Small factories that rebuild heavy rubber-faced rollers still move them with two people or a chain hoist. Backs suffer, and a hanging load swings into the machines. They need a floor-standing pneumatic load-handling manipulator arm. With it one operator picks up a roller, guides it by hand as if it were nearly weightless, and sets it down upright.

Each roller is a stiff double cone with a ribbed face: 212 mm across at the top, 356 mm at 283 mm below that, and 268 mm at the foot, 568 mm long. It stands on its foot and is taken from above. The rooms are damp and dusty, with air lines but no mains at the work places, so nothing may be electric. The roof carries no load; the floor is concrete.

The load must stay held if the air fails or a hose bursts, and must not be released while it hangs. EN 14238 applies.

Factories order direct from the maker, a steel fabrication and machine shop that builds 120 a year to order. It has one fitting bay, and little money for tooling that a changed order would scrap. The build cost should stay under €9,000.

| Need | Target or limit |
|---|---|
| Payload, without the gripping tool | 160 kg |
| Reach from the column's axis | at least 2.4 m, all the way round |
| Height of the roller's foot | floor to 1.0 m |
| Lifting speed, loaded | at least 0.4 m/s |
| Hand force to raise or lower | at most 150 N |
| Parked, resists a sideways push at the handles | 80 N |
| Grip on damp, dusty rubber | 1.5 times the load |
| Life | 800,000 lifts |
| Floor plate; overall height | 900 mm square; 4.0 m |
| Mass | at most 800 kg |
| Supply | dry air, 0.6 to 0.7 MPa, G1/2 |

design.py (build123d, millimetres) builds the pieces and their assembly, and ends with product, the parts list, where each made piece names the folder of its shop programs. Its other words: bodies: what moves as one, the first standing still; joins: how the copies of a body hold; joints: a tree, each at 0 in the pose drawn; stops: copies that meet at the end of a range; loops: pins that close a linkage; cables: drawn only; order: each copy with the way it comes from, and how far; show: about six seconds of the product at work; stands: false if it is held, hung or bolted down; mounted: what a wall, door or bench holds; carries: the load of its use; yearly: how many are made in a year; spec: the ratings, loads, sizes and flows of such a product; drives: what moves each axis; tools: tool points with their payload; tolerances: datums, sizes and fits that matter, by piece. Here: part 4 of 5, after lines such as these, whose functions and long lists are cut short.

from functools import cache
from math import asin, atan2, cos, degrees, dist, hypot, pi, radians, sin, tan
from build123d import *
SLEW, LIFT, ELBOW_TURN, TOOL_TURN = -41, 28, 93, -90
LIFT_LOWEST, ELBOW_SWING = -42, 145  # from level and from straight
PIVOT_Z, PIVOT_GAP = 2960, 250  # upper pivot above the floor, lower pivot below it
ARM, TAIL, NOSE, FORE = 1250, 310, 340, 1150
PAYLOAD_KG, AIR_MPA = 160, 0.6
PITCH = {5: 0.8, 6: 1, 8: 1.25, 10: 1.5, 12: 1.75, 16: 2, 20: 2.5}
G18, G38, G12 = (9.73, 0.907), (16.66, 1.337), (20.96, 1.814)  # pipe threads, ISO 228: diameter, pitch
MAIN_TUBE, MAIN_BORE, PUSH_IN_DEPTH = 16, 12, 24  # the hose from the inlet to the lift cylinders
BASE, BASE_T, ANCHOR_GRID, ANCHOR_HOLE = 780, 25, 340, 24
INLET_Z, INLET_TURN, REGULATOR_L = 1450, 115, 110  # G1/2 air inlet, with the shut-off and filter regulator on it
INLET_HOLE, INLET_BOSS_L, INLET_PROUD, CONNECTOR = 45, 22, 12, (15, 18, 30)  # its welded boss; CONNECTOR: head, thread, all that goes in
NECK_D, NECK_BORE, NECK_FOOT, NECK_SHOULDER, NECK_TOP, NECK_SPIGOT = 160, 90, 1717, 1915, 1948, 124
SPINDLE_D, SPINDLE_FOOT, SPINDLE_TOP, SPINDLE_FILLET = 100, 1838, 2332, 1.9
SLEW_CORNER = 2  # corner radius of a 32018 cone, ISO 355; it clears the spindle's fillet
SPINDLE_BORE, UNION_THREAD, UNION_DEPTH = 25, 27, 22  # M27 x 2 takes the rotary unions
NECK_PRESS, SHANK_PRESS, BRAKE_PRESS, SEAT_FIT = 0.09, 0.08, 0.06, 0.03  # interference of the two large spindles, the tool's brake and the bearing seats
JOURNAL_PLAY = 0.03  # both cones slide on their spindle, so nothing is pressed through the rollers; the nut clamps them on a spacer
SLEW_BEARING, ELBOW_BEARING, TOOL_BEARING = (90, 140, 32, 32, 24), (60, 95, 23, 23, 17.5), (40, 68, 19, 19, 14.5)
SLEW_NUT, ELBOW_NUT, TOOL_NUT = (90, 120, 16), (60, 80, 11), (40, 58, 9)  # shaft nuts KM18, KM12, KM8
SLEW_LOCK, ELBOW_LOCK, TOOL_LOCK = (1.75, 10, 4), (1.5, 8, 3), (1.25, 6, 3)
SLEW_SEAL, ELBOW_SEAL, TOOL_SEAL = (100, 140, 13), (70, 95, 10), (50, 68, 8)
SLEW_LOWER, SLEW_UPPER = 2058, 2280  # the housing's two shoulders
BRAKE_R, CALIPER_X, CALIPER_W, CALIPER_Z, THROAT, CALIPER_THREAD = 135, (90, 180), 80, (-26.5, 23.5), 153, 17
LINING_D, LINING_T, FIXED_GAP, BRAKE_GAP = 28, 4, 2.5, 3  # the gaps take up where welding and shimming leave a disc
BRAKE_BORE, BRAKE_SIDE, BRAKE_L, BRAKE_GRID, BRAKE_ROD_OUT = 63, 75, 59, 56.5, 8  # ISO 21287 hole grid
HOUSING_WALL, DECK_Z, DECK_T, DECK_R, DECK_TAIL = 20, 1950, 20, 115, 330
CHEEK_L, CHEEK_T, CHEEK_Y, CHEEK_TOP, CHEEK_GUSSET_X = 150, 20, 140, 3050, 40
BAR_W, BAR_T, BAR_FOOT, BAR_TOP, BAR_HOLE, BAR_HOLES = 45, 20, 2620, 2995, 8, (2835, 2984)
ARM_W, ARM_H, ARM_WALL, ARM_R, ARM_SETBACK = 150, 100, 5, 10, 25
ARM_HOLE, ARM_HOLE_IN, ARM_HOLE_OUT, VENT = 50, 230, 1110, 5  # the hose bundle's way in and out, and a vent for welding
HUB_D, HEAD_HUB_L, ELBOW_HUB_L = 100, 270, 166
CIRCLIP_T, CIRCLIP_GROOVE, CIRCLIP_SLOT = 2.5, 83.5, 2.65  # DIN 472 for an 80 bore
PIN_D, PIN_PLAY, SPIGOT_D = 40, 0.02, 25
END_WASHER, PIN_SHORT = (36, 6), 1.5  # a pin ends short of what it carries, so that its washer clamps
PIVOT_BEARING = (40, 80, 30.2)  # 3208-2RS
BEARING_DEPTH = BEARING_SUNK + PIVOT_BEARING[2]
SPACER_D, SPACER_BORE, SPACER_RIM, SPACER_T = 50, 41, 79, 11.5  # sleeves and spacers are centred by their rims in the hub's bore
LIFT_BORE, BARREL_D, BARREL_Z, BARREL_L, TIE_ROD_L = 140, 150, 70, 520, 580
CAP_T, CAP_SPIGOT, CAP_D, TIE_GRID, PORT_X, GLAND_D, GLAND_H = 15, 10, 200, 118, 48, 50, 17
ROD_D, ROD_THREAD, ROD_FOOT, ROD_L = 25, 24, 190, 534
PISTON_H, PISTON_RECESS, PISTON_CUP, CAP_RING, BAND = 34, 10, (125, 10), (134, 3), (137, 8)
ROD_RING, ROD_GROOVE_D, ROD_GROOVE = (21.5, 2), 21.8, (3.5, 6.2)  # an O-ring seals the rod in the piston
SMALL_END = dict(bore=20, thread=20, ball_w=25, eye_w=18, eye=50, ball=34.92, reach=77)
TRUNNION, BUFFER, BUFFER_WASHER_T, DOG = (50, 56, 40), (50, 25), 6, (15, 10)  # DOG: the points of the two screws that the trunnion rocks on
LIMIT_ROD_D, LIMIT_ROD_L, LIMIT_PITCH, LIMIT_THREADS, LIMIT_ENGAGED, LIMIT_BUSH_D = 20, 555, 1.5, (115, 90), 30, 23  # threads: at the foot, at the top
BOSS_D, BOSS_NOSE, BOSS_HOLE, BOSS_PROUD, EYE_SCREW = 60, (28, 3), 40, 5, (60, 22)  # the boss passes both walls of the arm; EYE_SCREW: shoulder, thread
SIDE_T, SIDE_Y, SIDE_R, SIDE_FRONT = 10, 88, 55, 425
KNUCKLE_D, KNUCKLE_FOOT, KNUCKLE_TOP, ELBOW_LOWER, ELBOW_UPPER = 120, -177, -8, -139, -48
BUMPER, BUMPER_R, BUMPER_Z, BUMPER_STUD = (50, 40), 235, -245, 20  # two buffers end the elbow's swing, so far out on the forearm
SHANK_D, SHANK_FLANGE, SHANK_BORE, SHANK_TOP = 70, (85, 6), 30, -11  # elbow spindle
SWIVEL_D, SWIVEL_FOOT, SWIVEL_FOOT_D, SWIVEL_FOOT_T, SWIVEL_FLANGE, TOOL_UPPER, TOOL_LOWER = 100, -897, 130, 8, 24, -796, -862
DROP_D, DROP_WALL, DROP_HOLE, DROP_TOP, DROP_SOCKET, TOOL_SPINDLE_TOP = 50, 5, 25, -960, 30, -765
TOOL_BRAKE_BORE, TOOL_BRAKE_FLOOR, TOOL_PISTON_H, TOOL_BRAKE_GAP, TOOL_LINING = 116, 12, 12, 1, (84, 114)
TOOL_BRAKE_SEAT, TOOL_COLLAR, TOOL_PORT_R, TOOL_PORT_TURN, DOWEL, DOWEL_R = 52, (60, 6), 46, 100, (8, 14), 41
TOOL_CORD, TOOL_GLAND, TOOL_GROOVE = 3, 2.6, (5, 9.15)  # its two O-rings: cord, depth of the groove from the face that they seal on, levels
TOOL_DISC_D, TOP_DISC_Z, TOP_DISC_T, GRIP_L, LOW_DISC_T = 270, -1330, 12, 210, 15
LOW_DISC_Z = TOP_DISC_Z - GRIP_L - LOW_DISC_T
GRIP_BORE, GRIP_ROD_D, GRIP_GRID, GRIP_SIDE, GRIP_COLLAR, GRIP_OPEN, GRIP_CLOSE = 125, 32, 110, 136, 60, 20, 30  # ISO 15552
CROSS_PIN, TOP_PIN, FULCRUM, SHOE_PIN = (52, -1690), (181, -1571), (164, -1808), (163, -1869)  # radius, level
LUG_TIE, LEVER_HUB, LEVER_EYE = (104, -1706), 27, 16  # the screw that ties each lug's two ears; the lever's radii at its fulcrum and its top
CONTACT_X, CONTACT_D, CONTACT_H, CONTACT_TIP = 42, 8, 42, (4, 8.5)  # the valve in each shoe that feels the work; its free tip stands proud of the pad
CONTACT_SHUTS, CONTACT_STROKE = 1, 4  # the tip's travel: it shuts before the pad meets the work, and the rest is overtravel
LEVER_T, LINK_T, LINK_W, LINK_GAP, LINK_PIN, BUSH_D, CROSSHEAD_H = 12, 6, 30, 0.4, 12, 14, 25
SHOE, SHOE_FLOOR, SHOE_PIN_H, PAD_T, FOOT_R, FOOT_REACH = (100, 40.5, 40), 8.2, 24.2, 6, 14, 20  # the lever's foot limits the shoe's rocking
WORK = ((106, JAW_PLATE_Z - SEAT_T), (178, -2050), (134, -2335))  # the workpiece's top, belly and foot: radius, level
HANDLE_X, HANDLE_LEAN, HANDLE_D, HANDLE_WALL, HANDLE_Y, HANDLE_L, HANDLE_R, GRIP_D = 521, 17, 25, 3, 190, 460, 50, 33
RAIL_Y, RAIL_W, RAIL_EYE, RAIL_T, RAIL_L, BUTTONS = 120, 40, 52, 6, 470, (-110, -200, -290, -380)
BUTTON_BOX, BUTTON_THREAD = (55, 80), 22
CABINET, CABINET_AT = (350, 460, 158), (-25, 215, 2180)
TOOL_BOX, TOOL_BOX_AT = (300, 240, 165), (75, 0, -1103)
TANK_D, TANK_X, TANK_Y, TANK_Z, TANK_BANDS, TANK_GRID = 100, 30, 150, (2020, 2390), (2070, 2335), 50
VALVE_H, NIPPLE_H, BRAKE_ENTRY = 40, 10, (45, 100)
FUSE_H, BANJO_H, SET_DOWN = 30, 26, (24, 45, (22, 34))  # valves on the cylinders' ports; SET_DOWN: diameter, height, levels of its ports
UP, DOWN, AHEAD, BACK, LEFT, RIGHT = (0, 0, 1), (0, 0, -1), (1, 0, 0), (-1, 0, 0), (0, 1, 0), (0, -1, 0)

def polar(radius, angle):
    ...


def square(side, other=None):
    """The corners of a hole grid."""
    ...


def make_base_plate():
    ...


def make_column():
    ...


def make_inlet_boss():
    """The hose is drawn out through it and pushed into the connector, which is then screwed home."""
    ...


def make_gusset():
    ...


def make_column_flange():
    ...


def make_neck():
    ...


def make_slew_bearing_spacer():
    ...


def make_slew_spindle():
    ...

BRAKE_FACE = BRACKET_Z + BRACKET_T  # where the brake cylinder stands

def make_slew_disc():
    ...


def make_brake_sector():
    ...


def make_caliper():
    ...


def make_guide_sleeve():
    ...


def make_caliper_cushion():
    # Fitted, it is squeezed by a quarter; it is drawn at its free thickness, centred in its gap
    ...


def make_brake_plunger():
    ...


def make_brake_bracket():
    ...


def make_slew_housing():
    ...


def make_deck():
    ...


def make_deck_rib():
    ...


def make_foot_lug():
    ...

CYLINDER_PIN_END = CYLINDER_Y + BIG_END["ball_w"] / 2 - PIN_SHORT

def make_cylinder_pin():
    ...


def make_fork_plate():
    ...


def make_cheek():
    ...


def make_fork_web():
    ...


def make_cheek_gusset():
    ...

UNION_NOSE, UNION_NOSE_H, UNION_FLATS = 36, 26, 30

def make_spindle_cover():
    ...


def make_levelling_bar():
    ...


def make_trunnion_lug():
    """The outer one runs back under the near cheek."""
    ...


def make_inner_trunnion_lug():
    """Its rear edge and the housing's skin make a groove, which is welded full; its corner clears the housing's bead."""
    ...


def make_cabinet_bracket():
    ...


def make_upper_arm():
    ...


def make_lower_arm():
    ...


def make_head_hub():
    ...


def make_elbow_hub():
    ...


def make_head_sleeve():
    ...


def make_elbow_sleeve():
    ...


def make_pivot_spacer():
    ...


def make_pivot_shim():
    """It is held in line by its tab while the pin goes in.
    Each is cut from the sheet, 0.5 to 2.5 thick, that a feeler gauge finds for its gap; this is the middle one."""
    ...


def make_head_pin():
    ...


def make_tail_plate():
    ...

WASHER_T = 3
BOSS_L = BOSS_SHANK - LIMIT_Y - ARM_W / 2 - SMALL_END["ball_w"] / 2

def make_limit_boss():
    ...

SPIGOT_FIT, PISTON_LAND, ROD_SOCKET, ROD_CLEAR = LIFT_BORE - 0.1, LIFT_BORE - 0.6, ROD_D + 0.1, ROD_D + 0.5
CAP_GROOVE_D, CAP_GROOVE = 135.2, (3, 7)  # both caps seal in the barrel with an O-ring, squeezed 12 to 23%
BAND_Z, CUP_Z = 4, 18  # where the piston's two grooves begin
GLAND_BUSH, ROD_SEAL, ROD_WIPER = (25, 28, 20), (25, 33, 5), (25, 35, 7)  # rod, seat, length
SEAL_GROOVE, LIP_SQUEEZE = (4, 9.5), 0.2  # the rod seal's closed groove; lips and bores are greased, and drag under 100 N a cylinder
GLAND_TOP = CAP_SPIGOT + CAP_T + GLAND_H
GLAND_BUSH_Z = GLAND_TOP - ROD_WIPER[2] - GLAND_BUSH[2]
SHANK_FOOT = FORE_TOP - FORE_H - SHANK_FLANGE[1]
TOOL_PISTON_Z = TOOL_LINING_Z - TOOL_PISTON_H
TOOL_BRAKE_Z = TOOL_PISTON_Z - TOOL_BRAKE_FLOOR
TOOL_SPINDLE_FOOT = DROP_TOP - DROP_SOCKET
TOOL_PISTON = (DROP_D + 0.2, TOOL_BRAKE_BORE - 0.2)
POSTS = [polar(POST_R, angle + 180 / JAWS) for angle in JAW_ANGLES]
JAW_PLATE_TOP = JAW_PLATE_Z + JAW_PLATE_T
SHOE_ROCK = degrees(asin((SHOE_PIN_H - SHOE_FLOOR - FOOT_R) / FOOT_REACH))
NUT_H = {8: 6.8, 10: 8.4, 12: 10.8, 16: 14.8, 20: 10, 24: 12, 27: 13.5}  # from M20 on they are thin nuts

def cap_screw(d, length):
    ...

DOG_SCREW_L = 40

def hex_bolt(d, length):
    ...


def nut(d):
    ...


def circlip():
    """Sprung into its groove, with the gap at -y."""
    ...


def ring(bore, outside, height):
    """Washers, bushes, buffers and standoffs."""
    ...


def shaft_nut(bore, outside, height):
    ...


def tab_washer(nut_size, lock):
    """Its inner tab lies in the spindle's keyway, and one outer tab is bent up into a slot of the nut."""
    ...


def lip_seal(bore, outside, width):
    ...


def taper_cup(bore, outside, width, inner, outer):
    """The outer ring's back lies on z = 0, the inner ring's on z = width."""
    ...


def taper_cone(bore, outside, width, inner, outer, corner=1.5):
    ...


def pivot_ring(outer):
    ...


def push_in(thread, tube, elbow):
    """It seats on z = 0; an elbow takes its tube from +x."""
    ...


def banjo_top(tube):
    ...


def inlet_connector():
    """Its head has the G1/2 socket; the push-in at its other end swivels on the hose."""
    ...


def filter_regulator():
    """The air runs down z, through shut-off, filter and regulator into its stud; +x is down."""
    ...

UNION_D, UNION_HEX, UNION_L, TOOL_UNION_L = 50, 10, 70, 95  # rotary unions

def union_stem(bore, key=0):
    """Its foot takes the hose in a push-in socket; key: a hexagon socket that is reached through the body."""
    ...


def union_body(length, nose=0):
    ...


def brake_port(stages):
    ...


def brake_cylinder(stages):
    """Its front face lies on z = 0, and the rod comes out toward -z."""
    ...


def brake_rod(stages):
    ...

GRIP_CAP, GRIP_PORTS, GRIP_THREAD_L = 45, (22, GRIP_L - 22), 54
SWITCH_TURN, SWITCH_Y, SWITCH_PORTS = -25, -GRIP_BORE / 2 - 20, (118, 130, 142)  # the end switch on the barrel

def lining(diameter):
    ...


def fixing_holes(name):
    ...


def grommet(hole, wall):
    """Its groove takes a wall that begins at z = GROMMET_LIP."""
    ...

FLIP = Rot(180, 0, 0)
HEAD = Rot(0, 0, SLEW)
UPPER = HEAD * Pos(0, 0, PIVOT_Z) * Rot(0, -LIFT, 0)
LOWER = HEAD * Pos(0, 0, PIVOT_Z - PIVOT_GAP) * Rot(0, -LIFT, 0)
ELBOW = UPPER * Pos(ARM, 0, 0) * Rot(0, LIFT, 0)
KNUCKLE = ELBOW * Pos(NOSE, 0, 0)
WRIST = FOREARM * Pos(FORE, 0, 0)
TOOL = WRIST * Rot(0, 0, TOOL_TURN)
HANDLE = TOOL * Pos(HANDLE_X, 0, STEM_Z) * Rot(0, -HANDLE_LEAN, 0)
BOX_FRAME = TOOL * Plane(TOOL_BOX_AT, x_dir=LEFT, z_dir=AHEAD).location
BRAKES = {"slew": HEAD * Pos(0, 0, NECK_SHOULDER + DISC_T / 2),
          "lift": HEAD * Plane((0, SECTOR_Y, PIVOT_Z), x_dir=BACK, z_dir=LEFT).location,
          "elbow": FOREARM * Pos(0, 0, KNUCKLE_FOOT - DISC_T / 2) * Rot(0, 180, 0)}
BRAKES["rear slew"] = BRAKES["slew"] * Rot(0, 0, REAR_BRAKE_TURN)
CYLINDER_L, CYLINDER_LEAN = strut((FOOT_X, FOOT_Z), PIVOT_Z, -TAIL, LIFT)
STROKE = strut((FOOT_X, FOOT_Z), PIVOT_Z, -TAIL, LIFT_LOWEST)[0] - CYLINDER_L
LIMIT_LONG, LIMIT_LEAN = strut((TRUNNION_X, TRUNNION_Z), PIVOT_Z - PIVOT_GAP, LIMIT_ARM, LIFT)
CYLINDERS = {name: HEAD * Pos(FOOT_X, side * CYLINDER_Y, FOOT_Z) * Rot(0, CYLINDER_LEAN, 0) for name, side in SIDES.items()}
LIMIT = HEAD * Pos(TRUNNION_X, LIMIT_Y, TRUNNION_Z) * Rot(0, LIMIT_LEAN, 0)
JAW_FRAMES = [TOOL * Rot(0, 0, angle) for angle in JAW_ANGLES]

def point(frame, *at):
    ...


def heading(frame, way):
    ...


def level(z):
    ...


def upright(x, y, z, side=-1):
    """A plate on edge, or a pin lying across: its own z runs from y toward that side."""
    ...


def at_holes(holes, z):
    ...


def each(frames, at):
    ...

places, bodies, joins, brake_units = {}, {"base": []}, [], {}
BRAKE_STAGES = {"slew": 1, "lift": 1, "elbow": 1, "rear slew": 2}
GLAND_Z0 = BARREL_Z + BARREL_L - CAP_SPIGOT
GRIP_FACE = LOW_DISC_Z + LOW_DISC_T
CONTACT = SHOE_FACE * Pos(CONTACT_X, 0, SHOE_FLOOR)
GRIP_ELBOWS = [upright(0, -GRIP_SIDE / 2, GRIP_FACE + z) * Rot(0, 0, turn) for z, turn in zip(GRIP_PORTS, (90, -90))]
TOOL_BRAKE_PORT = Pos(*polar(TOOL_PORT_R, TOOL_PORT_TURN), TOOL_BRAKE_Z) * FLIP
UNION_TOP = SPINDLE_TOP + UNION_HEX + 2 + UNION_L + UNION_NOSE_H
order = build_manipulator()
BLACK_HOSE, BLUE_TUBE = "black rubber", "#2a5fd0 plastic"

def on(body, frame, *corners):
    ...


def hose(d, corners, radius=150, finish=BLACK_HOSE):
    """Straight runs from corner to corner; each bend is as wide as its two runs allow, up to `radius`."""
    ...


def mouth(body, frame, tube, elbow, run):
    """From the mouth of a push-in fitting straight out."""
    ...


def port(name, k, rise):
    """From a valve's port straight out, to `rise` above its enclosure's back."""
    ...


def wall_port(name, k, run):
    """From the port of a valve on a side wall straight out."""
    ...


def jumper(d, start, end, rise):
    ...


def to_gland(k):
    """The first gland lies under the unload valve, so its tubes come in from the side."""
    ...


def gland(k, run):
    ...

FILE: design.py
def tool_hoses():
    drop, conduit_end, behind = TOOL_BOX_AT[2], (30, -140, -1440), -HANDLE_D / 2 - RAIL_T - BUTTON_BOX[1] + 18
    yield hose(16, on("tool", TOOL, (0, 0, TOOL_SPINDLE_TOP - 16), (0, 0, -960), (-10, 0, -1030), (-10, 0, drop), (TOOL_BOX_AT[0] + 20, 0, drop)), 49)
    yield hose(16, gland(0, 70) + on("tool", TOOL, (190, -135, -1380), (175, -140, -1515), (40, -140, -1515), conduit_end), 80)
    yield hose(6, on("tool", TOOL, conduit_end, (22, -140, -1380), (90, -125, -1380), (110, -100, -1490), (40, -85, -1470))
               + mouth("tool", TOOL * GRIP_ELBOWS[0], 6, True, 28)[::-1], 40, BLUE_TUBE)
    yield hose(6, on("tool", TOOL, conduit_end, (22, -140, -1405)) + mouth("tool", TOOL * GRIP_ELBOWS[1], 6, True, 30)[::-1], 40, BLUE_TUBE)
    yield hose(4, on("tool", TOOL * GRIP_ELBOWS[0], (0, 0, banjo_top(6)), (0, 0, banjo_top(6) + 16)) + on("tool", TOOL, (5, -125, -1425), (22, -140, -1405)), 15, BLUE_TUBE)
    for z in SWITCH_PORTS:
        yield hose(4, on("tool", TOOL, conduit_end, (25, -140, GRIP_FACE + z))
                   + on("tool", TOOL * Rot(0, 0, SWITCH_TURN), (0, SWITCH_Y - 30, GRIP_FACE + z), (0, SWITCH_Y, GRIP_FACE + z)), 20, BLUE_TUBE)
    # The contact valves' tubes are tied to the levers' backs, and teed into one that lies on the lower disc, round the cylinder's back.
    lap_z = GRIP_FACE + 4
    lap = [(*polar(TOOL_DISC_D / 2 - 10, turn), lap_z) for turn in range(45, 271, 15)]
    yield hose(4, on("tool", TOOL, *lap, (30, -135, lap_z), (30, -170, lap_z + 30), (30, -170, -1410), (30, -140, -1410), conduit_end), 120, BLUE_TUBE)
    for k, (frame, tee) in enumerate(zip(JAW_FRAMES, (lap[0], lap[7], lap[-1])), 1):
        yield hose(4, on(f"shoe {k}", frame * CONTACT, (-14, 0, CONTACT_H), (-24, 0, CONTACT_H))
                   + on(f"jaw {k}", frame, (FULCRUM[0] + LEVER_HUB + 3, 0, FULCRUM[1]), (TOP_PIN[0] + LEVER_EYE + 4, 0, lap_z)) + on("tool", TOOL, tee), 25)
    # The go signal comes up from the left rail's foot, in a sleeve beside the left grip.
    yield hose(14, gland(1, 60) + on("tool", TOOL, (185, -70, -1310), (175, -70, -1425), (300, -70, -1365), (400, -100, -1367))
               + on("tool", HANDLE, (-68, -176, -30), (-68, -176, -425)), 60)
    yield hose(26, on("tool", HANDLE, (-68, -176, -60), (-68, -176, -435)))
    yield hose(8, on("tool", HANDLE, (-68, -176, -425), (-68, -176, -465), (behind, -RAIL_Y, -465), (behind, -RAIL_Y, BUTTONS[-1] - 25)))
    for k, side, corners in ((2, -1, [(240, -14, -1343), (460, -14, -1343)]), (3, 1, [(150, 60, -1335), (260, 10, -1343), (470, 10, -1348)])):
        yield hose(12, gland(k, 60) + on("tool", TOOL, *corners)
                   + on("tool", HANDLE, (behind, side * RAIL_Y, 10), (behind, side * RAIL_Y, BUTTONS[0] + BUTTON_BOX[0] / 2)), 60)
        for above, below in zip(BUTTONS, BUTTONS[1:]):
            yield hose(12, on("tool", HANDLE, (behind, side * RAIL_Y, above - 25), (behind, side * RAIL_Y, below + 25)))
    yield hose(8, mouth("tool", TOOL * TOOL_BRAKE_PORT, 8, False, 52) + on("tool", BOX_FRAME, (*BRAKE_ENTRY, -25), (*BRAKE_ENTRY, 0), (*BRAKE_ENTRY, 110), (0, 0, 110), (0, 0, 20)), 40)


def box_tubes():
    bundle = on("tool", BOX_FRAME, (0, 0, 110), (0, 0, 20))
    for name, k, d in (("Tool distributor", 0, 8), ("Sensor valve", 2, 4), ("Release block", 4, 4)):
        yield hose(d, port(name, k, 110) + bundle, finish=BLUE_TUBE)
    for k in (0, 1):  # the empty and the go signal only pass through
        yield hose(4, to_gland(k)[::-1] + bundle, 30, BLUE_TUBE)
    yield hose(4, to_gland(3)[::-1] + to_gland(2), 30, BLUE_TUBE)  # the stop button's outlet feeds the left rail
    for start, end, d, rise in ((("Tool distributor", 1), ("Grip regulator", 0), 6, 90), (("Grip regulator", 1), ("Grip valve", 0), 6, 80),
                                (("Grip block", 2), ("Grip valve", 3), 4, 70)):
        yield jumper(d, start, end, rise)
    for name, k, way_out, d in (("Grip valve", 1, 0, 6), ("Grip valve", 2, 0, 6), ("Sensor valve", 1, 0, 4), ("Sensor valve", 4, 0, 4), ("Tool distributor", 2, 0, 4),
                                ("Sensor valve", 5, 0, 4), ("Grip block", 0, 2, 4), ("Release block", 0, 2, 4),
                                ("Tool distributor", 3, 3, 4), ("Grip block", 1, 3, 4), ("Release block", 1, 3, 4), ("Sensor valve", 3, 3, 4)):
        yield hose(d, port(name, k, 125) + to_gland(way_out), 40, BLUE_TUBE)
    for wall, k, name, j in (("Release timer", 0, "Release block", 3), ("Release timer", 1, "Grip valve", 4), ("Unload valve", 0, "Sensor valve", 0),
                             ("Unload valve", 2, "Release block", 2)):
        yield hose(4, wall_port(wall, k, 20) + port(name, j, 80)[::-1], 30, BLUE_TUBE)
    yield hose(4, wall_port("Release timer", 2, 30) + bundle, 30, BLUE_TUBE)
    yield hose(4, wall_port("Unload valve", 1, 28) + to_gland(0), 30, BLUE_TUBE)


# ================================================================ product
WHITE, BLUE, GREY, ZINC = "#dedad2 paint", "#1450a8 paint", "#bdbdbb paint", "zinc steel"
S235, S355, C45, CRMO, DC01, ALU = "mild steel S235", "structural steel S355", "steel C45", "alloy steel 42CrMo4", "steel DC01", "aluminium 6061-T6"


def made(folder, material, finish, *threads):
    return {"folder": folder, "material": material, "finish": finish, **({"threads": list(threads)} if threads else {})}


def bought(name, material, finish, grams, *threads, **words):
    return {"bought": name, "material": material, "finish": finish, "grams": grams, **({"threads": list(threads)} if threads else {}), **words}


def thread(male, d, pitch, start, end):
    """start, end: points, or levels on the piece's axis."""
    ends = [[0, 0, at] if isinstance(at, (int, float)) else list(at) for at in (start, end)]
    return {"male": male, "d": d, "pitch": pitch, "from": ends[0], "to": ends[1]}


def tapped(d, pitch, frames, depth):
    """Tapped holes that run along -z from each of these places."""
    return [thread(False, d, pitch, point(frame), point(frame, 0, 0, -depth)) for frame in frames]


def fitting(name, pipe, grams):
    return bought(name, "brass CW617N", "nickel", grams, thread(True, *pipe, 0, -7))


def listed(name, rating, grams):
    return bought(rating, ALU, "aluminium", grams, *tapped(5, PITCH[5], each(at_holes(fixing_holes(name), 0), FLIP), 12))


def bearing(name, grams):
    return bought(name, "bearing steel 100Cr6", "ground steel", grams)


def rubber(name, grams, *threads):
    return bought(name, "rubber NBR", "black rubber", grams, *threads)


def operator_head(colour, *threads):
    return bought("22 mm operator head for a pneumatic hand valve", "ABS", f"{colour} plastic", 10, *threads)


def lock_nut(name, size, pitch, grams):
    return bought(name, C45, "blackened steel", grams, thread(False, size[0], pitch, 0, size[2]))


pieces = {
    "Base plate": made("base_plate", S355, BLUE),
    "Column": made("column", S355, BLUE),
    "Gusset": made("gusset", S355, BLUE),
    "Column flange": made("column_flange", S355, BLUE),
    "Inlet boss": made("inlet_boss", S355, BLUE),
    "Neck": made("neck", S355, WHITE),
    "Neck flange": made("column_flange", S355, WHITE),
    "Slew spindle": made("slew_spindle", CRMO, "blackened steel"),
    "Slew bearing spacer": made("slew_bearing_spacer", S355, "blackened steel"),
    "Slew disc": made("slew_disc", S355, ZINC),
    "Slew housing": made("slew_housing", S355, WHITE),
    "Deck": made("deck", S355, WHITE),
    "Deck rib": made("deck_rib", S355, WHITE),
    "Foot lug": made("foot_lug", S355, WHITE),
    "Cylinder pin": made("cylinder_pin", S355, WHITE),
    "Fork plate": made("fork_plate", S355, WHITE),
    "Cheek": made("cheek", S355, WHITE),
    "Fork web": made("fork_web", S355, WHITE),
    "Cheek gusset": made("cheek_gusset", S355, WHITE),
    "Trunnion lug": made("trunnion_lug", S355, WHITE),
    "Inner trunnion lug": made("inner_trunnion_lug", S355, WHITE),
    "Brake bracket": made("brake_bracket", S355, WHITE),
    "Cabinet bracket": made("cabinet_bracket", S235, WHITE),
    "Spindle cover": made("spindle_cover", S355, WHITE),
    "Caliper": made("caliper", S355, ZINC),
    "Caliper cushion": made("caliper_cushion", "foam", "black rubber"),
    "Guide sleeve": made("guide_sleeve", C45, ZINC),
    "Brake plunger": made("brake_plunger", C45, ZINC),
    "Lower arm": made("lower_arm", S355, WHITE),
    "Head hub": made("head_hub", S355, WHITE),
    "Elbow hub": made("elbow_hub", S355, WHITE),
    "Limit boss": made("limit_boss", S355, WHITE),
    "Head sleeve": made("head_sleeve", ALU, "aluminium"),
    "Elbow sleeve": made("elbow_sleeve", ALU, "aluminium"),
    "Upper arm": made("upper_arm", S355, WHITE),
    "Tail plate": made("tail_plate", S355, WHITE),
    "Brake sector": made("brake_sector", S355, WHITE),
    "Pivot spacer": made("pivot_spacer", S355, ZINC),
    "Pivot shim": made("pivot_shim", "stainless steel 304", "steel"),
    "Head pin": made("head_pin", C45, ZINC),
    "Levelling bar": made("levelling_bar", S355, ZINC),
    "End washer": made("end_washer", S355, ZINC),
    "Levelling block": made("levelling_block", S355, ZINC),
    "Elbow housing": made("elbow_housing", S355, WHITE),
    "Elbow shelf": made("elbow_shelf", S355, WHITE),
    "Elbow wall": made("elbow_wall", S355, WHITE),
    "Elbow side": made("elbow_side", S355, WHITE),
    "Buffer bracket": made("buffer_bracket", S235, WHITE),
    "Elbow disc": made("elbow_disc", S355, ZINC),
    "Stop peg": made("stop_peg", C45, ZINC),
    "Elbow pin": made("elbow_pin", C45, ZINC),
    "Tie bar": made("tie_bar", S355, ZINC),
    "Piston rod": made("piston_rod", "hardened shaft steel", "chrome"),
    "Piston": made("piston", ALU, "aluminium"),
    "Gland cap": made("gland_cap", ALU, "aluminium"),
    "Foot cap": made("foot_cap", ALU, "aluminium"),
    "Barrel": made("barrel", ALU, "aluminium"),
    "Trunnion": made("trunnion", S355, ZINC),
    "Limit rod": made("limit_rod", C45, ZINC),
    "Cabinet": made("cabinet", DC01, GREY),
    "Valve panel": made("valve_panel", S355, ZINC),
    "Cabinet cover": made("cabinet_cover", DC01, GREY),
    "Root block": made("root_block", S355, WHITE),
    "Top strip": made("top_strip", S355, WHITE),
    "Bottom strip": made("bottom_strip", S355, WHITE),
    "Gooseneck side": made("gooseneck_side", S355, WHITE),
    "Stub tube": made("stub_tube", S355, WHITE),
    "Tip pin": made("tip_pin", S355, WHITE),
    "Stub collar": made("stub_collar", S355, WHITE),
    "Wrist flange": made("wrist_flange", S355, WHITE),
    "Elbow spindle": made("elbow_spindle", CRMO, "blackened steel"),
    "Elbow bearing spacer": made("elbow_bearing_spacer", S355, "blackened steel"),
    "Elbow cap": made("elbow_cap", S355, WHITE),
    "Top disc": made("top_disc", S355, WHITE),
    "Drop tube": made("drop_tube", S355, WHITE),
    "Front plate": made("front_plate", S355, WHITE),
    "Box bracket": made("box_bracket", S235, WHITE),
    "Tool spindle": made("tool_spindle", S355, WHITE),
    "Tool bearing spacer": made("tool_bearing_spacer", S355, "blackened steel"),
    "Lower disc": made("lower_disc", S355, WHITE, *tapped(10, PITCH[10], at_holes(POSTS, LOW_DISC_T), LOW_DISC_T)),
    "Crosshead": made("crosshead", S355, ZINC),
    "Link": made("link", S355, ZINC),
    "Post": made("post", C45, ZINC, thread(True, 10, PITCH[10], LOW_DISC_Z - JAW_PLATE_TOP + 2.5, LOW_DISC_Z - JAW_PLATE_TOP + LOW_DISC_T - 1)),
    "Jaw plate": made("jaw_plate", S355, ZINC),
    "Jaw lug": made("jaw_lug", S355, ZINC),
    "Seat ring": made("seat_ring", ALU, "#5c5a3c paint"),
    "Lever": made("lever", S355, ZINC),
    "Jaw shoe": made("jaw_shoe", ALU, "aluminium"),
    "Jaw pad": made("jaw_pad", "rubber NBR", "black rubber"),
    "Tool brake cylinder": made("tool_brake_cylinder", S355, ZINC),
    "Tool brake piston": made("tool_brake_piston", ALU, "aluminium"),
    "Swivel housing": made("swivel_housing", S355, ZINC),
    "Tool box": made("tool_box", DC01, GREY),
    "Box cover": made("box_cover", DC01, GREY),
    "Stem flange": made("stem_flange", S355, WHITE),
    "Stem": made("stem", S355, WHITE),
    "Stem plate": made("stem_plate", S355, WHITE),
    "Handlebar": made("handlebar", S355, WHITE),
    "Button rail": made("button_rail", S355, WHITE),
    "Clamp half": made("clamp_half", S355, ZINC),

    "Filter regulator": bought("filter regulator G1/2 with gauge, drain and lockable venting shut-off, 5 um, 10 bar", ALU, "aluminium", 950,
                               thread(True, *G12, 0, -7), *tapped(*G12, [level(REGULATOR_L)], 12)),
    "Inlet connector": bought("bulkhead connector M27x2, G1/2 socket to 16 mm push-in, 10 bar", "brass CW617N", "nickel", 140,
                              thread(True, UNION_THREAD, 2, 0, -CONNECTOR[1]), *tapped(*G12, [level(CONNECTOR[0])], 12)),
    "Air inlet": fitting("push-in fitting G1/2, 16 mm tube, straight, 10 bar", G12, 70),
    "Floor anchor": bought("hexagon-head concrete anchor M20 x 200, drawn down to the floor", C45, ZINC, 145),
    "Slew bearing cup": bearing("taper roller bearing 32018, 90 x 140 x 32", 560),
    "Slew bearing cone": bearing("taper roller bearing 32018, 90 x 140 x 32", 1140),
    "Slew seal": rubber("rotary shaft seal 100 x 140 x 13, type A, nbr", 105),
    "Slew tab washer": bought("tab washer MB18, 90 x 126 x 1.75, DIN 5406", DC01, "steel", 62),
    "Slew nut, thread lock": lock_nut("shaft nut KM18, M90x2, DIN 981", SLEW_NUT, 2, 550),
    "Slew union stem": bought("rotary air union, one passage, M27x2 and 16 mm push-in to G1/2, 10 bar", "stainless steel 304", "steel", 260, thread(True, UNION_THREAD, 2, 0, -16)),
    "Slew union body": bought("rotary air union, one passage, M27x2 and 16 mm push-in to G1/2, 10 bar", ALU, "aluminium", 380, *tapped(*G12, [level(UNION_TOP - SPINDLE_TOP)], 12)),
    "Union elbow": fitting("push-in elbow G1/2, 16 mm tube, 10 bar", G12, 95),
    "Brake lining": bought("moulded brake lining 28 x 4", "phenolic laminate", "#4a4036 plastic", 5),
    "Brake cylinder": bought("compact air cylinder 63 x 10, ISO 21287, spring return", ALU, "aluminium", 700, *tapped(*G18, [brake_port(1)], 12)),
    "Brake piston": bought("compact air cylinder 63 x 10, ISO 21287, spring return", "stainless steel 304", "chrome", 160,
                           thread(False, 10, PITCH[10], -BRAKE_ROD_OUT, 16 - BRAKE_ROD_OUT)),
    "Tandem brake cylinder": bought("compact tandem air cylinder 63 x 10, two pistons, ISO 21287, spring return", ALU, "aluminium", 1200, *tapped(*G18, [brake_port(2)], 12)),
    "Tandem brake piston": bought("compact tandem air cylinder 63 x 10, two pistons, ISO 21287, spring return", "stainless steel 304", "chrome", 340,
                                  thread(False, 10, PITCH[10], -BRAKE_ROD_OUT, 16 - BRAKE_ROD_OUT)),
    "Brake elbow": fitting("push-in elbow G1/8, 8 mm tube, 10 bar", G18, 18),
    "Bore circlip": bought("bore circlip DIN 472 80 x 2.5, groove 83.5 x 2.65", "spring steel", "blackened spring steel", 24.4),
    "Pivot bearing outer ring": bearing("double-row angular contact ball bearing 3208-2RS, 40 x 80 x 30.2", 290),
    "Pivot bearing inner ring": bearing("double-row angular contact ball bearing 3208-2RS, 40 x 80 x 30.2", 290),
    "Arm grommet": rubber("open grommet, hole 50, wall 5", 4),
    "Elbow bearing cup": bearing("taper roller bearing 32012, 60 x 95 x 23", 200),
    "Elbow bearing cone": bearing("taper roller bearing 32012, 60 x 95 x 23", 390),
    "Elbow seal": rubber("rotary shaft seal 70 x 95 x 10, type A, nbr", 42),
    "Elbow buffer, thread lock": bought("polyurethane stop buffer 50 x 40, 50 J, with steel base and M10 stud", "TPU", "#e8e2d4 plastic", 130, thread(True, 10, PITCH[10], 0, -BUMPER_STUD)),
    "Peg sleeve": bought("polyurethane sleeve 30 x 23.4 x 20", "TPU", "black plastic", 7),
    "Piston seal": rubber("low-friction pneumatic U-cup piston seal 140 x 125 x 10, nbr", 28),
    "Wear band": bought("piston guide tape 8 x 1.5, cut to length", "PTFE", "#6b4a2c plastic", 11, flexible=True),
    "Rod seal": rubber("low-friction pneumatic U-cup rod seal 25 x 33 x 5, nbr", 2),
    "Rod wiper": rubber("press-in rod wiper 25 x 35 x 7, nbr", 5),
    "Rod bush": bought("wrapped bush 25 x 28 x 20, PTFE lined", S235, "steel", 19),
    "Flow fuse": bought("two-way flow fuse G1/2, shuts at 750 l/min, resets by a bleed, 10 bar", "brass CW617N", "nickel", 110,
                        thread(True, *G12, 0, -7), *tapped(*G12, [level(FUSE_H)], 11)),
    "Blocking valve": fitting("air-piloted 2/2 blocking fitting G1/2 with hand bleed, 16 mm tube, 10 bar", G12, 210),
    "Set-down valve": bought("adjustable pressure threshold valve G1/8, open below its setting, 10 bar", ALU, "aluminium", 60, thread(True, *G18, 0, -7)),
    "Silencer": bought("sintered silencer G3/8", "sintered bronze", "brass", 26, thread(True, *G38, 0, -7)),
    "Breather fuse": bought("exhaust flow fuse G3/8, shuts at 140 l/min, resets by a bleed", "brass CW617N", "nickel", 70,
                            thread(True, *G38, 0, -7), *tapped(*G38, [level(FUSE_H)], 11)),
    "Foot rod end": bought("rod end SA25T/K, M24x2 stud, ISO 12240-4", C45, ZINC, 481, thread(True, 24, 2, -94, -37)),
    "Foot rod end ball": bearing("rod end SA25T/K, M24x2 stud, ISO 12240-4", 169),
    "Tail rod end": bought("rod end SI25T/K, M24x2 socket, ISO 12240-4", C45, ZINC, 581, thread(False, 24, 2, -94, -52)),
    "Tail rod end ball": bearing("rod end SI25T/K, M24x2 socket, ISO 12240-4", 169),
    "Limit rod end": bought("rod end SI20T/K, M20x1.5 socket, ISO 12240-4", C45, ZINC, 310, thread(False, 20, LIMIT_PITCH, -77, -42)),
    "Limit rod end ball": bearing("rod end SI20T/K, M20x1.5 socket, ISO 12240-4", 90),
    "Limit buffer": bought("polyurethane buffer ring 50 x 19.6 x 25, 95 Shore A", "TPU", "#e8e2d4 plastic", 50),
    "Buffer washer": bought("heavy washer M20, 21 x 50 x 6, DIN 6340", C45, ZINC, 76),
    "Trunnion bush": bought("wrapped bush 20 x 23 x 40, PTFE lined", S235, "steel", 30),
    "Trunnion screw": bought("dog-point set screw M20x1.5 x 40, DIN 915", CRMO, "blackened steel", 78, thread(True, 20, LIMIT_PITCH, 0, DOG[1] - DOG_SCREW_L)),
    "Shoulder screw 20x60, thread lock": bought("shoulder screw, shoulder 20 f9 x 60, thread M16, class 12.9", CRMO, "blackened steel", 250,
                                                thread(True, 16, PITCH[16], -EYE_SCREW[0], -sum(EYE_SCREW))),
    "Grommet 14": rubber("open grommet, hole 14, wall 1.5", 1),
    "Grommet 12": rubber("open grommet, hole 12, wall 1.5", 1),
    "Grommet 20": rubber("open grommet, hole 20, wall 1.5", 1),
    "Reservoir": bought("air reservoir 2.5 l, 16 bar, G3/8, with two foot bands", ALU, "aluminium", 1300, *tapped(*G38, [FLIP], 10),
                        *tapped(6, PITCH[6], [upright(s * TANK_GRID / 2, CABINET_AT[1] - TANK_Y, z - TANK_Z[0], 1) for z in TANK_BANDS for s in (-1, 1)], 14)),
    "Reservoir elbow": fitting("push-in elbow G3/8 with drain cock, 10 mm tube, 10 bar", G38, 55),
    "Brake check valve": listed("Brake check valve", "check valve G1/8, 10 bar", 110),
    "Supply valve": listed("Supply valve", "adjustable pressure sequence valve G1/8, set to 0.5 MPa", 200),
    "Check valve": listed("Check valve", "check valve G1/2, 4,000 l/min, with a gauge port at its inlet, 10 bar", 280),
    "Distributor": listed("Distributor", "distributor block G1/2, seven ports, 10 bar", 480),
    "Empty regulator": listed("Empty regulator", "precision regulator G1/4 with gauge, 0.01 to 0.4 MPa", 330),
    "Load regulator": listed("Load regulator", "precision regulator G1/4 with gauge, 0.01 to 0.8 MPa", 330),
    "Selector valve": listed("Selector valve", "air-piloted 3/2 impulse valve G1/8, detented, two pilots, reset dominant, with outlet throttle", 230),
    "Relay valve": listed("Relay valve", "air-piloted precision relay G3/4, 1 to 1, 6,000 l/min, two outlets", 800),
    "Lowering valve": listed("Lowering valve", "air-piloted 3/2 valve G3/4, normally open, 7,500 l/min, twin inlets and outlets, 3 mm exhaust orifice", 850),
    "Back-pressure valve": listed("Back-pressure valve", "relief valve G1/4 with silencer, set to 0.18 MPa", 130),
    "Shuttle valve": listed("Shuttle valve", "shuttle valve G1/8, two outlets", 150),
    "Pilot guard": listed("Pilot guard", "adjustable pressure sequence valve G1/8, separate sensing port, set to 0.2 MPa", 200),
    "Brake valve": listed("Brake valve", "air-piloted 3/2 valve G1/8, normally open, hand override, three outlets", 210),
    "Start timer": listed("Start timer", "pneumatic on-delay valve, 3/2, normally shut, set to 3 s, two outlets", 250),
    "Forearm grommet": rubber("open grommet, hole 44, wall 5", 4),
    "Elbow tab washer": bought("tab washer MB12, 60 x 86 x 1.5, DIN 5406", DC01, "steel", 25),
    "Elbow nut, thread lock": lock_nut("shaft nut KM12, M60x2, DIN 981", ELBOW_NUT, 2, 160),

    "Cap grommet": rubber("open grommet, hole 30, wall 4", 2),
    "Grip cylinder": bought("tie-rod air cylinder 125 x 50, ISO 15552, double acting, long rod, pneumatic changeover end switch", ALU, "aluminium", 5600,
                            *tapped(12, PITCH[12], at_holes(square(GRIP_GRID), GRIP_L) + each(at_holes(square(GRIP_GRID), 0), FLIP), 22),
                            *tapped(*G12, [level(-GRIP_FACE) * at for at in GRIP_ELBOWS], 12)),
    "Grip piston": bought("tie-rod air cylinder 125 x 50, ISO 15552, double acting, long rod, pneumatic changeover end switch", C45, "chrome", 2600,
                          thread(True, 27, 2, CROSS_PIN[1] + CROSSHEAD_H / 2 - GRIP_FACE, CROSS_PIN[1] + CROSSHEAD_H / 2 - GRIP_THREAD_L - GRIP_FACE)),
    "Grip elbow": fitting("push-in elbow G1/2, 6 mm tube, 10 bar", G12, 45),
    "Grip check valve": fitting("piloted check fitting G1/2 with hand bleed, 6 mm tube, 10 bar", G12, 90),
    # Bushes and lip seals are drawn at their seats' size, without their oversize
    "Pivot bush": bought("wrapped bush 12 x 14 x 12, PTFE lined", S235, "steel", 4),
    "Shoulder screw 12x25": bought("shoulder screw, shoulder 12 f9 x 25, thread M10", CRMO, "blackened steel", 46, thread(True, 10, PITCH[10], -25, -41)),
    "Lock nut M10": bought("nylon-insert nut M10, ISO 7040", C45, ZINC, 12, thread(False, 10, PITCH[10], 0, NUT_H[10] + 3)),
    "Thin nut M27, thread lock": bought("piston rod nut M27x2", C45, ZINC, 95, thread(False, 27, 2, 0, NUT_H[27])),
    "Shoulder screw 12x40": bought("shoulder screw, shoulder 12 f9 x 40, thread M10", CRMO, "blackened steel", 59, thread(True, 10, PITCH[10], -40, -56)),
    "Contact valve": bought(f"2/2 plunger valve M8x1, normally open, tip {CONTACT_TIP[1]} out, shut after {CONTACT_SHUTS} of its {CONTACT_STROKE} mm stroke, "
                            "with a swivel elbow for 4 mm tube, 8 bar", "brass CW617N", "black paint", 30, thread(True, CONTACT_D, 1, 0, -SHOE_FLOOR)),
    "Tool brake fitting": fitting("push-in fitting G1/8, 8 mm tube, straight, 10 bar", G18, 14),
    "Tool brake lining": bought("moulded brake lining ring 114 x 84 x 4", "phenolic laminate", "#4a4036 plastic", 36),
    "Grease nipple": bought("cone-head grease nipple M8x1, straight", S235, ZINC, 4, thread(True, 8, 1, 0, -5.5)),
    "Tool bearing cup": bearing("taper roller bearing 32008, 40 x 68 x 19", 89),
    "Tool bearing cone": bearing("taper roller bearing 32008, 40 x 68 x 19", 181),
    "Tool seal": rubber("rotary shaft seal 50 x 68 x 8, type A, nbr", 20),
    "Tool tab washer": bought("tab washer MB8, 40 x 62 x 1.25, DIN 5406", DC01, "steel", 12),
    "Tool nut, thread lock": lock_nut("shaft nut KM8, M40x1.5, DIN 981", TOOL_NUT, 1.5, 78),
    "Tool union stem": bought("rotary air union, eight passages, M27x2, 10 bar", "stainless steel 304", "steel", 260, thread(True, UNION_THREAD, 2, 0, -16)),
    "Tool union body": bought("rotary air union, eight passages, M27x2, 10 bar", ALU, "aluminium", 460),
    "Conduit gland": bought("conduit gland M20x1.5", "PA6", "black plastic", 12, thread(True, 20, 1.5, 0, -9)),
    "Gland nut": bought("gland lock nut M20x1.5", "brass C360", "nickel", 4, thread(False, 20, 1.5, 0, 3)),
    "Conduit gland M25": bought("conduit gland M25x1.5", "PA6", "black plastic", 18, thread(True, 25, 1.5, 0, -9)),
    "Gland nut M25": bought("gland lock nut M25x1.5", "brass C360", "nickel", 7, thread(False, 25, 1.5, 0, 3)),
    "Tool distributor": listed("Tool distributor", "distributor block, four ports, 10 bar", 170),
    "Grip regulator": listed("Grip regulator", "regulator G1/4 with gauge, 0.05 to 0.6 MPa", 200),
    "Grip valve": listed("Grip valve", "air-piloted 5/2 impulse valve G1/4 with exhaust throttles", 320),
    "Grip block": listed("Grip block", "pneumatic two-hand control block", 220),
    "Release block": listed("Release block", "pneumatic two-hand control block, three outlets", 220),
    "Unload valve": listed("Unload valve", "air-piloted 3/2 valve G1/8, normally open, spring return", 150),
    "Sensor valve": listed("Sensor valve", "adjustable differential pressure sequence valve G1/8, set to 0.5 MPa, three outlets behind a one-way restrictor", 220),
    "Release timer": listed("Release timer", "pneumatic on-delay valve, 3/2, normally shut, set to 1 s", 150),
    "Hand grip": bought("foam grip sleeve 25 x 33", "foam", "black rubber", 40),
    "Tube plug": bought("ribbed plug for 25 x 3 tube", "TPE", "black plastic", 3),
    # One holds the indicator in place of a valve
    "Button box": bought("3/2 hand valve in a one-hole control box, 22 mm", "ABS", "#d8d2c8 plastic", 170, *tapped(BUTTON_THREAD, 1, [Pos()], 14)),
    "Button bezel": operator_head("black", thread(True, BUTTON_THREAD, 1, 0, -RAIL_T - 10)),
    "Black button": operator_head("black"),
    "White button": operator_head("white"),
    "Brake lever": operator_head("black"),
    "Red button": operator_head("#d02a36"),
    "Grip indicator": operator_head("#e0668c"),
    "Stop button": operator_head("#e0262e"),
    "Workpiece": bought("aluminium shell with a ribbed rubber face, the load", ALU, "black rubber", 12000, prop=True),

    "Brake inner O-ring": {"bought": "ORING 50x3"},
    "Brake outer O-ring": {"bought": "ORING 110x3"},
    "Button screw M5x10, thread lock": {"bought": "ISO7380 M5x10"},
    "Cap screw M10x25": {"bought": "ISO4762 M10x25", "finish": ZINC},
    "Cap screw M10x40, thread lock": {"bought": "ISO4762 M10x40", "finish": ZINC},
    "Cap screw M12x25, thread lock": {"bought": "ISO4762 M12x25", "finish": ZINC},
    "Cap screw M12x30, thread lock": {"bought": "ISO4762 M12x30", "finish": ZINC},
    "Cap screw M12x50, thread lock": {"bought": "ISO4762 M12x50", "finish": ZINC},
    "Cap screw M5x12": {"bought": "ISO4762 M5x12", "finish": ZINC},
    "Cap screw M6x12, thread lock": {"bought": "ISO4762 M6x12", "finish": ZINC},
    "Cap screw M6x150, thread lock": {"bought": "ISO4762 M6x150", "finish": ZINC},
    "Cap screw M6x20, thread lock": {"bought": "ISO4762 M6x20", "finish": ZINC},
    "Cap screw M6x25": {"bought": "ISO4762 M6x25", "finish": ZINC},
    "Cap screw M6x50": {"bought": "ISO4762 M6x50", "finish": ZINC},
    "Cap screw M6x8, thread lock": {"bought": "ISO4762 M6x8", "finish": ZINC},
    "Cap screw M6x100, thread lock": {"bought": "ISO4762 M6x100", "finish": ZINC},
    "Cap screw M8x20": {"bought": "ISO4762 M8x20", "finish": ZINC},
    "Cap screw M8x40": {"bought": "ISO4762 M8x40", "finish": ZINC},
    "Cap seal": {"bought": "ORING 134x3"},
    "Countersunk screw M10x50, thread lock": {"bought": "ISO10642 M10x50"},
    "Dowel 8x14": {"bought": "ISO2338 8x14"},
    "Hex bolt M12x50": {"bought": "ISO4017 M12x50"},
    "Hex bolt M16x75": {"bought": "ISO4017 M16x75"},
    "Nut M10": {"bought": "ISO4032 M10"},
    "Nut M12": {"bought": "ISO4032 M12"},
    "Nut M16": {"bought": "ISO4032 M16"},
    "Nut M8": {"bought": "ISO4032 M8"},
    "Rod O-ring": {"bought": "ORING 21.5x2"},
    "Set screw M8x25": {"bought": "ISO4026 M8x25"},
    "Standoff": {"bought": "STANDOFF M5x12"},
    "Tapping screw": {"bought": "TAPPING 4.2x9.5"},
    "Thin nut M20": {"bought": "ISO4035 M20x1.5"},
    "Thin nut M24": {"bought": "ISO4035 M24x2"},
    "Tie rod": {"bought": f"ROD M10x{TIE_ROD_L}"},
    "Washer M16": {"bought": "ISO7089 M16"},
    "Washer M20": {"bought": "ISO7089 M20"},
}

Y_AXIS = heading(HEAD, RIGHT)  # turning about it raises the arm


def hinge(name, fixed, moving, at, axis, **words):
    return {"name": name, "type": "hinge", "on": fixed, "moves": moving, "at": at, "axis": list(axis), **words}


def slide(name, fixed, moving, frame, way, stroke, **words):
    return {"name": name, "type": "slide", "on": fixed, "moves": moving, "at": point(frame), "axis": heading(frame, way), "range": list(stroke), **words}


def pinned(first, second, at, axis):
    return {"between": [first, second], "at": at, "axis": axis}


joints = [
    hinge("slew", "base", "head", [0, 0, SLEW_LOWER], UP),
    hinge("lift", "head", "lower arm", point(LOWER), Y_AXIS, range=[LIFT_LOWEST - LIFT, 0], holds_by=["Barrel-1", "Piston-1"]),  # by the air between them
    hinge("upper pivot", "head", "upper arm", point(UPPER), Y_AXIS),
    hinge("elbow pivot", "lower arm", "elbow head", point(LOWER, ARM, 0, 0), Y_AXIS),
    hinge("elbow", "elbow head", "forearm", point(KNUCKLE, 0, 0, ELBOW_LOWER), UP, range=[-ELBOW_SWING - ELBOW_TURN, ELBOW_SWING - ELBOW_TURN]),
    hinge("tool", "forearm", "tool", point(WRIST, 0, 0, TOOL_UPPER), UP),
    hinge("cylinder foot", "head", "barrels", point(CYLINDERS["near"]), Y_AXIS),
    slide("lift stroke", "barrels", "pistons", CYLINDERS["near"] * level(GLAND_Z0), UP, (0, round(STROKE, 2))),
    hinge("limit eye", "lower arm", "limit rod", point(LIMIT, 0, 0, LIMIT_LONG), Y_AXIS),
    hinge("trunnion", "head", "trunnion", point(LIMIT), Y_AXIS),
    slide("grip", "tool", "grip rod", TOOL * level(GRIP_FACE), UP, (-GRIP_OPEN, GRIP_CLOSE), after={"work": 200}),
    slide("tool brake", "tool", "tool brake", TOOL * level(TOOL_PISTON_Z), UP, (0, TOOL_BRAKE_GAP)),
    slide("work", "tool", "work", TOOL * level(WORK[0][1]), DOWN, (0, 200), comes_out=True, holds_by=["Jaw pad-1", "Workpiece-1"]),
]
loops = [pinned("upper arm", "elbow head", point(ELBOW), Y_AXIS), pinned("pistons", "upper arm", point(CYLINDERS["near"], 0, 0, CYLINDER_L), Y_AXIS)]
for z in (-TRUNNION[2] / 2, TRUNNION[2] / 2):  # the limit rod runs through both ends of the trunnion's bore
    loops.append({**pinned("limit rod", "trunnion", point(LIMIT, 0, 0, z), Y_AXIS), "type": "slot", "along": heading(LIMIT, UP)})
for name, body in (("slew", "head"), ("lift", "head"), ("elbow", "forearm"), ("rear slew", "head")):
    joints.append(slide(f"{name} brake", body, f"{name} brake", BRAKES[name] * Pos(BRAKE_R, 0, BRAKE_FACE), DOWN, (0, BRAKE_GAP)))
for k, frame in enumerate(JAW_FRAMES, 1):
    axis = heading(frame, RIGHT)
    joints += [hinge(f"jaw {k}", "tool", f"jaw {k}", point(frame, FULCRUM[0], 0, FULCRUM[1]), axis),
               hinge(f"shoe {k}", f"jaw {k}", f"shoe {k}", point(frame, SHOE_PIN[0], 0, SHOE_PIN[1]), axis,
                     range=[round(-SHOE_ROCK, 2), round(SHOE_ROCK, 2)], after={"work": 200}, holds_by="load"),
               hinge(f"links {k}", "grip rod", f"links {k}", point(frame, CROSS_PIN[0], 0, CROSS_PIN[1]), axis)]
    loops.append(pinned(f"links {k}", f"jaw {k}", point(frame, TOP_PIN[0], 0, TOP_PIN[1]), axis))


def thrust(bore, rod=0):
    return round(AIR_MPA * pi * (bore**2 - rod**2) / 4)


LIFT_THRUST = len(CYLINDERS) * thrust(LIFT_BORE, ROD_D)
BRAKE_THRUSTS = {name: thrust(BRAKE_BORE) + (stages - 1) * thrust(BRAKE_BORE, 16) - 50 for name, stages in BRAKE_STAGES.items()}  # less the return spring
TOOL_BRAKE_THRUST = thrust(TOOL_BRAKE_BORE, DROP_D) - 160  # less the O-rings' drag
drives = [
    {"joint": "lift stroke", "by": ["Barrel-1", "Piston-1"], "rated": LIFT_THRUST, "peak": LIFT_THRUST, "speed": 120, "brake": True},
    {"joint": "grip", "by": ["Grip cylinder-1", "Grip piston-1"], "rated": thrust(GRIP_BORE, GRIP_ROD_D), "peak": thrust(GRIP_BORE, GRIP_ROD_D), "speed": 50},
    {"joint": "tool brake", "by": ["Tool brake cylinder-1", "Tool brake piston-1"], "rated": TOOL_BRAKE_THRUST, "peak": TOOL_BRAKE_THRUST, "speed": 50},
    *[{"joint": f"{name} brake", "by": brake_units[name], "rated": force, "peak": force, "speed": 50} for name, force in BRAKE_THRUSTS.items()],
]

SEATS = [  # piece, diameter as drawn, band about it, levels in the piece
    ("Slew spindle", SLEW_BEARING[0] - JOURNAL_PLAY, "js5", [SLEW_LOWER - 10 - SPINDLE_FOOT]),
    ("Slew spindle", SPINDLE_D + NECK_PRESS, "js6", [50]),
    ("Neck", SPINDLE_D, "JS6", [NECK_TOP - 50 - NECK_FOOT]),
    ("Elbow spindle", ELBOW_BEARING[0] - JOURNAL_PLAY, "js5", [ELBOW_LOWER - 10 - SHANK_FOOT]),
    ("Elbow spindle", SHANK_D + SHANK_PRESS, "js6", [50]),
    ("Root block", SHANK_D, "JS6", [50]),
    ("Tool spindle", TOOL_BEARING[0] - JOURNAL_PLAY, "js5", [TOOL_LOWER - 10 - TOOL_SPINDLE_FOOT]),
    ("Tool spindle", TOOL_BRAKE_SEAT + BRAKE_PRESS, "js6", [TOOL_BRAKE_Z + 6 - TOOL_SPINDLE_FOOT]),
    ("Tool brake cylinder", TOOL_BRAKE_SEAT, "JS6", [6]),
    ("Slew housing", SLEW_BEARING[1] - SEAT_FIT, "JS7", [SLEW_LOWER - 10 - DECK_Z, SLEW_UPPER + 10 - DECK_Z]),
    ("Elbow housing", ELBOW_BEARING[1] - SEAT_FIT, "JS7", [ELBOW_LOWER - 10 - KNUCKLE_FOOT, ELBOW_UPPER + 10 - KNUCKLE_FOOT]),
    ("Swivel housing", TOOL_BEARING[1] - SEAT_FIT, "JS7", [TOOL_LOWER - 10 - SWIVEL_FOOT, TOOL_UPPER + 10 - SWIVEL_FOOT]),
    ("Head hub", PIVOT_BEARING[1] - SEAT_FIT, "JS6", [20, HEAD_HUB_L - 20]),
    ("Elbow hub", PIVOT_BEARING[1] - SEAT_FIT, "JS6", [20, ELBOW_HUB_L - 20]),
    ("Head pin", PIN_D - PIN_PLAY, "js6", [60]),
    ("Elbow pin", PIN_D - PIN_PLAY, "js6", [60]),
    ("Cheek", PIN_D, "H7", [CHEEK_T / 2]),
    ("Elbow side", PIN_D, "H7", [SIDE_T / 2]),
    ("Barrel", LIFT_BORE, "H9", [BARREL_L / 2]),
    ("Tool spindle", DROP_D, "h9", [SWIVEL_FOOT - TOOL_SPINDLE_FOOT]),
    ("Tool brake cylinder", TOOL_BRAKE_BORE, "H9", [TOOL_BRAKE_FLOOR + 6]),
]
FITS = [  # the same for faces that are only turned or reamed
    ("Head pin", SPIGOT_D - PIN_PLAY, "js8", [10, 2 * (CHEEK_Y + CHEEK_T + BAR_T - PIN_SHORT) - 10]),
    ("Cylinder pin", SPIGOT_D - PIN_PLAY, "js8", [10, 2 * CYLINDER_PIN_END - 10]),
    ("Levelling bar", SPIGOT_D, "H7", [BAR_T / 2]),
    ("Limit boss", SMALL_END["bore"], "H7", [BOSS_L - 15]),
    ("Trunnion", LIMIT_BUSH_D, "H7", [0]),
    ("Gland cap", GLAND_BUSH[1], "H7", [GLAND_BUSH_Z + 10]),
    ("Gland cap", ROD_WIPER[1], "H8", [GLAND_TOP - 3]),
    ("Gland cap", SPIGOT_FIT, "h8", [CAP_GROOVE[0] - 1, CAP_GROOVE[1] + 1]),
    ("Gland cap", CAP_GROOVE_D, "h9", [sum(CAP_GROOVE) / 2]),
    ("Gland cap", ROD_SEAL[1], "H9", [sum(SEAL_GROOVE) / 2]),
    ("Gland cap", ROD_CLEAR, "H10", [SEAL_GROOVE[0] - 1, SEAL_GROOVE[1] + 1]),
    ("Foot cap", SPIGOT_FIT, "h8", [CAP_T + CAP_GROOVE[0] - 1, CAP_T + CAP_GROOVE[1] + 1]),
    ("Foot cap", CAP_GROOVE_D, "h9", [CAP_T + sum(CAP_GROOVE) / 2]),
    ("Piston", BAND[0], "h9", [BAND_Z + BAND[1] / 2]),
    ("Piston", PISTON_CUP[0], "h9", [CUP_Z + PISTON_CUP[1] / 2]),
    ("Piston", PISTON_LAND, "h9", [BAND_Z - 2, CUP_Z - 2, PISTON_H - 2]),
    ("Piston", ROD_SOCKET, "H8", [PISTON_H - PISTON_RECESS / 2]),
    ("Piston rod", ROD_GROOVE_D, "h9", [sum(ROD_GROOVE) / 2]),
    ("Tool brake piston", TOOL_PISTON[1], "h8", [TOOL_GROOVE[0] - 1, TOOL_GROOVE[1] + 1]),
    ("Tool brake piston", TOOL_PISTON[0], "H8", [TOOL_GROOVE[0] - 1, TOOL_GROOVE[1] + 1]),
    ("Tool brake piston", TOOL_BRAKE_BORE - 2 * TOOL_GLAND, "h8", [sum(TOOL_GROOVE) / 2]),
    ("Tool brake piston", DROP_D + 2 * TOOL_GLAND, "H8", [sum(TOOL_GROOVE) / 2]),
]
tolerances = {}
for faces, roughness in ((SEATS, 0.8), (FITS, 1.6)):
    for name, d, band, levels in faces:
        features = tolerances.setdefault(name, {"general": "ISO 2768-mK", "features": []})["features"]
        features += [{"at": [d / 2, 0, z], "size": band, "ra": roughness} for z in levels]
tolerances["Elbow side"]["features"].append({"at": [PIN_D / 2, -PIVOT_GAP, SIDE_T / 2], "size": "H7", "ra": 0.8})
for name, hub_l in (("Head", HEAD_HUB_L), ("Elbow", ELBOW_HUB_L)):  # a sleeve's length, and the grooves that it must agree with
    face = (SPACER_D + SPACER_BORE) / 4
    tolerances[f"{name} sleeve"] = {"general": "ISO 2768-mK", "datums": [[face, 0, 0]], "features": [{"at": [face, 0, hub_l - 2 * BEARING_DEPTH], "place": 0.05}]}
    tolerances[f"{name} hub"]["datums"] = [[(HUB_D + PIVOT_BEARING[1]) / 4, 0, 0], [(PIVOT_BEARING[1] - SEAT_FIT) / 2, 0, 20]]
    tolerances[f"{name} hub"]["features"] += [{"at": [CIRCLIP_GROOVE / 2 - 1, 0, z], "place": 0.1} for z in (BEARING_DEPTH + CIRCLIP_SLOT, hub_l - BEARING_DEPTH - CIRCLIP_SLOT)]

if __name__ == "__main__":
    assembly = Compound(children=[
        *[at * make_base_plate() for at in places["Base plate"]],  # Base plate
        *[at * make_column() for at in places["Column"]],  # Column
        *[at * make_gusset() for at in places["Gusset"]],  # Gusset
        *[at * make_column_flange() for at in places["Column flange"]],  # Column flange
        *[at * make_inlet_boss() for at in places["Inlet boss"]],  # Inlet boss
        *[at * inlet_connector() for at in places["Inlet connector"]],  # Inlet connector
        *[at * filter_regulator() for at in places["Filter regulator"]],  # Filter regulator
        *[at * push_in(G12[0], MAIN_TUBE, False) for at in places["Air inlet"]],  # Air inlet
        *[at * ring(21, 37, 3) for at in places["Washer M20"]],  # Washer M20
        *[at * hex_bolt(20, BASE_T + 3) for at in places["Floor anchor"]],  # Floor anchor
        *[at * make_neck() for at in places["Neck"]],  # Neck
        *[at * make_column_flange() for at in places["Neck flange"]],  # Neck flange
        *[at * make_slew_spindle() for at in places["Slew spindle"]],  # Slew spindle
        *[at * make_slew_disc() for at in places["Slew disc"]],  # Slew disc
        *[at * cap_screw(6, 20) for at in places["Cap screw M6x20, thread lock"]],  # Cap screw M6x20, thread lock
        *[at * ring(17, 30, WASHER_T) for at in places["Washer M16"]],  # Washer M16
        *[at * hex_bolt(16, 75) for at in places["Hex bolt M16x75"]],  # Hex bolt M16x75
        *[at * nut(16) for at in places["Nut M16"]],  # Nut M16
        *[at * make_slew_housing() for at in places["Slew housing"]],  # Slew housing
        *[at * make_deck() for at in places["Deck"]],  # Deck
        *[at * make_deck_rib() for at in places["Deck rib"]],  # Deck rib
        *[at * make_foot_lug() for at in places["Foot lug"]],  # Foot lug
        *[at * make_cylinder_pin() for at in places["Cylinder pin"]],  # Cylinder pin
        *[at * make_fork_plate() for at in places["Fork plate"]],  # Fork plate
        *[at * make_cheek() for at in places["Cheek"]],  # Cheek
        *[at * make_fork_web() for at in places["Fork web"]],  # Fork web
        *[at * make_cheek_gusset() for at in places["Cheek gusset"]],  # Cheek gusset
        *[at * make_trunnion_lug() for at in places["Trunnion lug"]],  # Trunnion lug
        *[at * make_inner_trunnion_lug() for at in places["Inner trunnion lug"]],  # Inner trunnion lug
        *[at * make_brake_bracket() for at in places["Brake bracket"]],  # Brake bracket
        *[at * make_cabinet_bracket() for at in places["Cabinet bracket"]],  # Cabinet bracket
        *[at * taper_cup(*SLEW_BEARING) for at in places["Slew bearing cup"]],  # Slew bearing cup
        *[at * taper_cone(*SLEW_BEARING, SLEW_CORNER) for at in places["Slew bearing cone"]],  # Slew bearing cone
        *[at * lip_seal(*SLEW_SEAL) for at in places["Slew seal"]],  # Slew seal
        *[at * make_slew_bearing_spacer() for at in places["Slew bearing spacer"]],  # Slew bearing spacer
        *[at * tab_washer(SLEW_NUT, SLEW_LOCK) for at in places["Slew tab washer"]],  # Slew tab washer
        *[at * shaft_nut(*SLEW_NUT) for at in places["Slew nut, thread lock"]],  # Slew nut, thread lock
        *[at * union_stem(MAIN_BORE + 1, key=14) for at in places["Slew union stem"]],  # Slew union stem
        *[at * union_body(UNION_L, UNION_NOSE_H) for at in places["Slew union body"]],  # Slew union body
        *[at * make_spindle_cover() for at in places["Spindle cover"]],  # Spindle cover
        *[at * cap_screw(6, 12) for at in places["Cap screw M6x12, thread lock"]],  # Cap screw M6x12, thread lock
        *[at * push_in(G12[0], MAIN_TUBE, True) for at in places["Union elbow"]],  # Union elbow
        *[at * make_caliper() for at in places["Caliper"]],  # Caliper
        *[at * lining(LINING_D) for at in places["Brake lining"]],  # Brake lining
        *[at * make_caliper_cushion() for at in places["Caliper cushion"]],  # Caliper cushion
        *[at * make_guide_sleeve() for at in places["Guide sleeve"]],  # Guide sleeve
        *[at * brake_cylinder(1) for at in places["Brake cylinder"]],  # Brake cylinder
        *[at * brake_rod(1) for at in places["Brake piston"]],  # Brake piston
        *[at * brake_cylinder(2) for at in places["Tandem brake cylinder"]],  # Tandem brake cylinder
        *[at * brake_rod(2) for at in places["Tandem brake piston"]],  # Tandem brake piston
        *[at * cap_screw(6, 150) for at in places["Cap screw M6x150, thread lock"]],  # Cap screw M6x150, thread lock
        *[at * make_brake_plunger() for at in places["Brake plunger"]],  # Brake plunger
        *[at * push_in(G18[0], 8, True) for at in places["Brake elbow"]],  # Brake elbow
        *[at * cap_screw(6, 100) for at in places["Cap screw M6x100, thread lock"]],  # Cap screw M6x100, thread lock
        *[at * make_lower_arm() for at in places["Lower arm"]],  # Lower arm
        *[at * make_head_hub() for at in places["Head hub"]],  # Head hub
        *[at * make_elbow_hub() for at in places["Elbow hub"]],  # Elbow hub
        *[at * make_limit_boss() for at in places["Limit boss"]],  # Limit boss
        *[at * circlip() for at in places["Bore circlip"]],  # Bore circlip
        *[at * pivot_ring(True) for at in places["Pivot bearing outer ring"]],  # Pivot bearing outer ring
        *[at * pivot_ring(False) for at in places["Pivot bearing inner ring"]],  # Pivot bearing inner ring
        *[at * make_head_sleeve() for at in places["Head sleeve"]],  # Head sleeve
        *[at * make_elbow_sleeve() for at in places["Elbow sleeve"]],  # Elbow sleeve
        *[at * make_upper_arm() for at in places["Upper arm"]],  # Upper arm
        *[at * make_tail_plate() for at in places["Tail plate"]],  # Tail plate
        *[at * make_brake_sector() for at in places["Brake sector"]],  # Brake sector
        *[at * grommet(ARM_HOLE, ARM_WALL) for at in places["Arm grommet"]],  # Arm grommet
        *[at * make_pivot_spacer() for at in places["Pivot spacer"]],  # Pivot spacer
        *[at * make_pivot_shim() for at in places["Pivot shim"]],  # Pivot shim
        *[at * make_head_pin() for at in places["Head pin"]],  # Head pin
        *[at * make_levelling_bar() for at in places["Levelling bar"]],  # Levelling bar
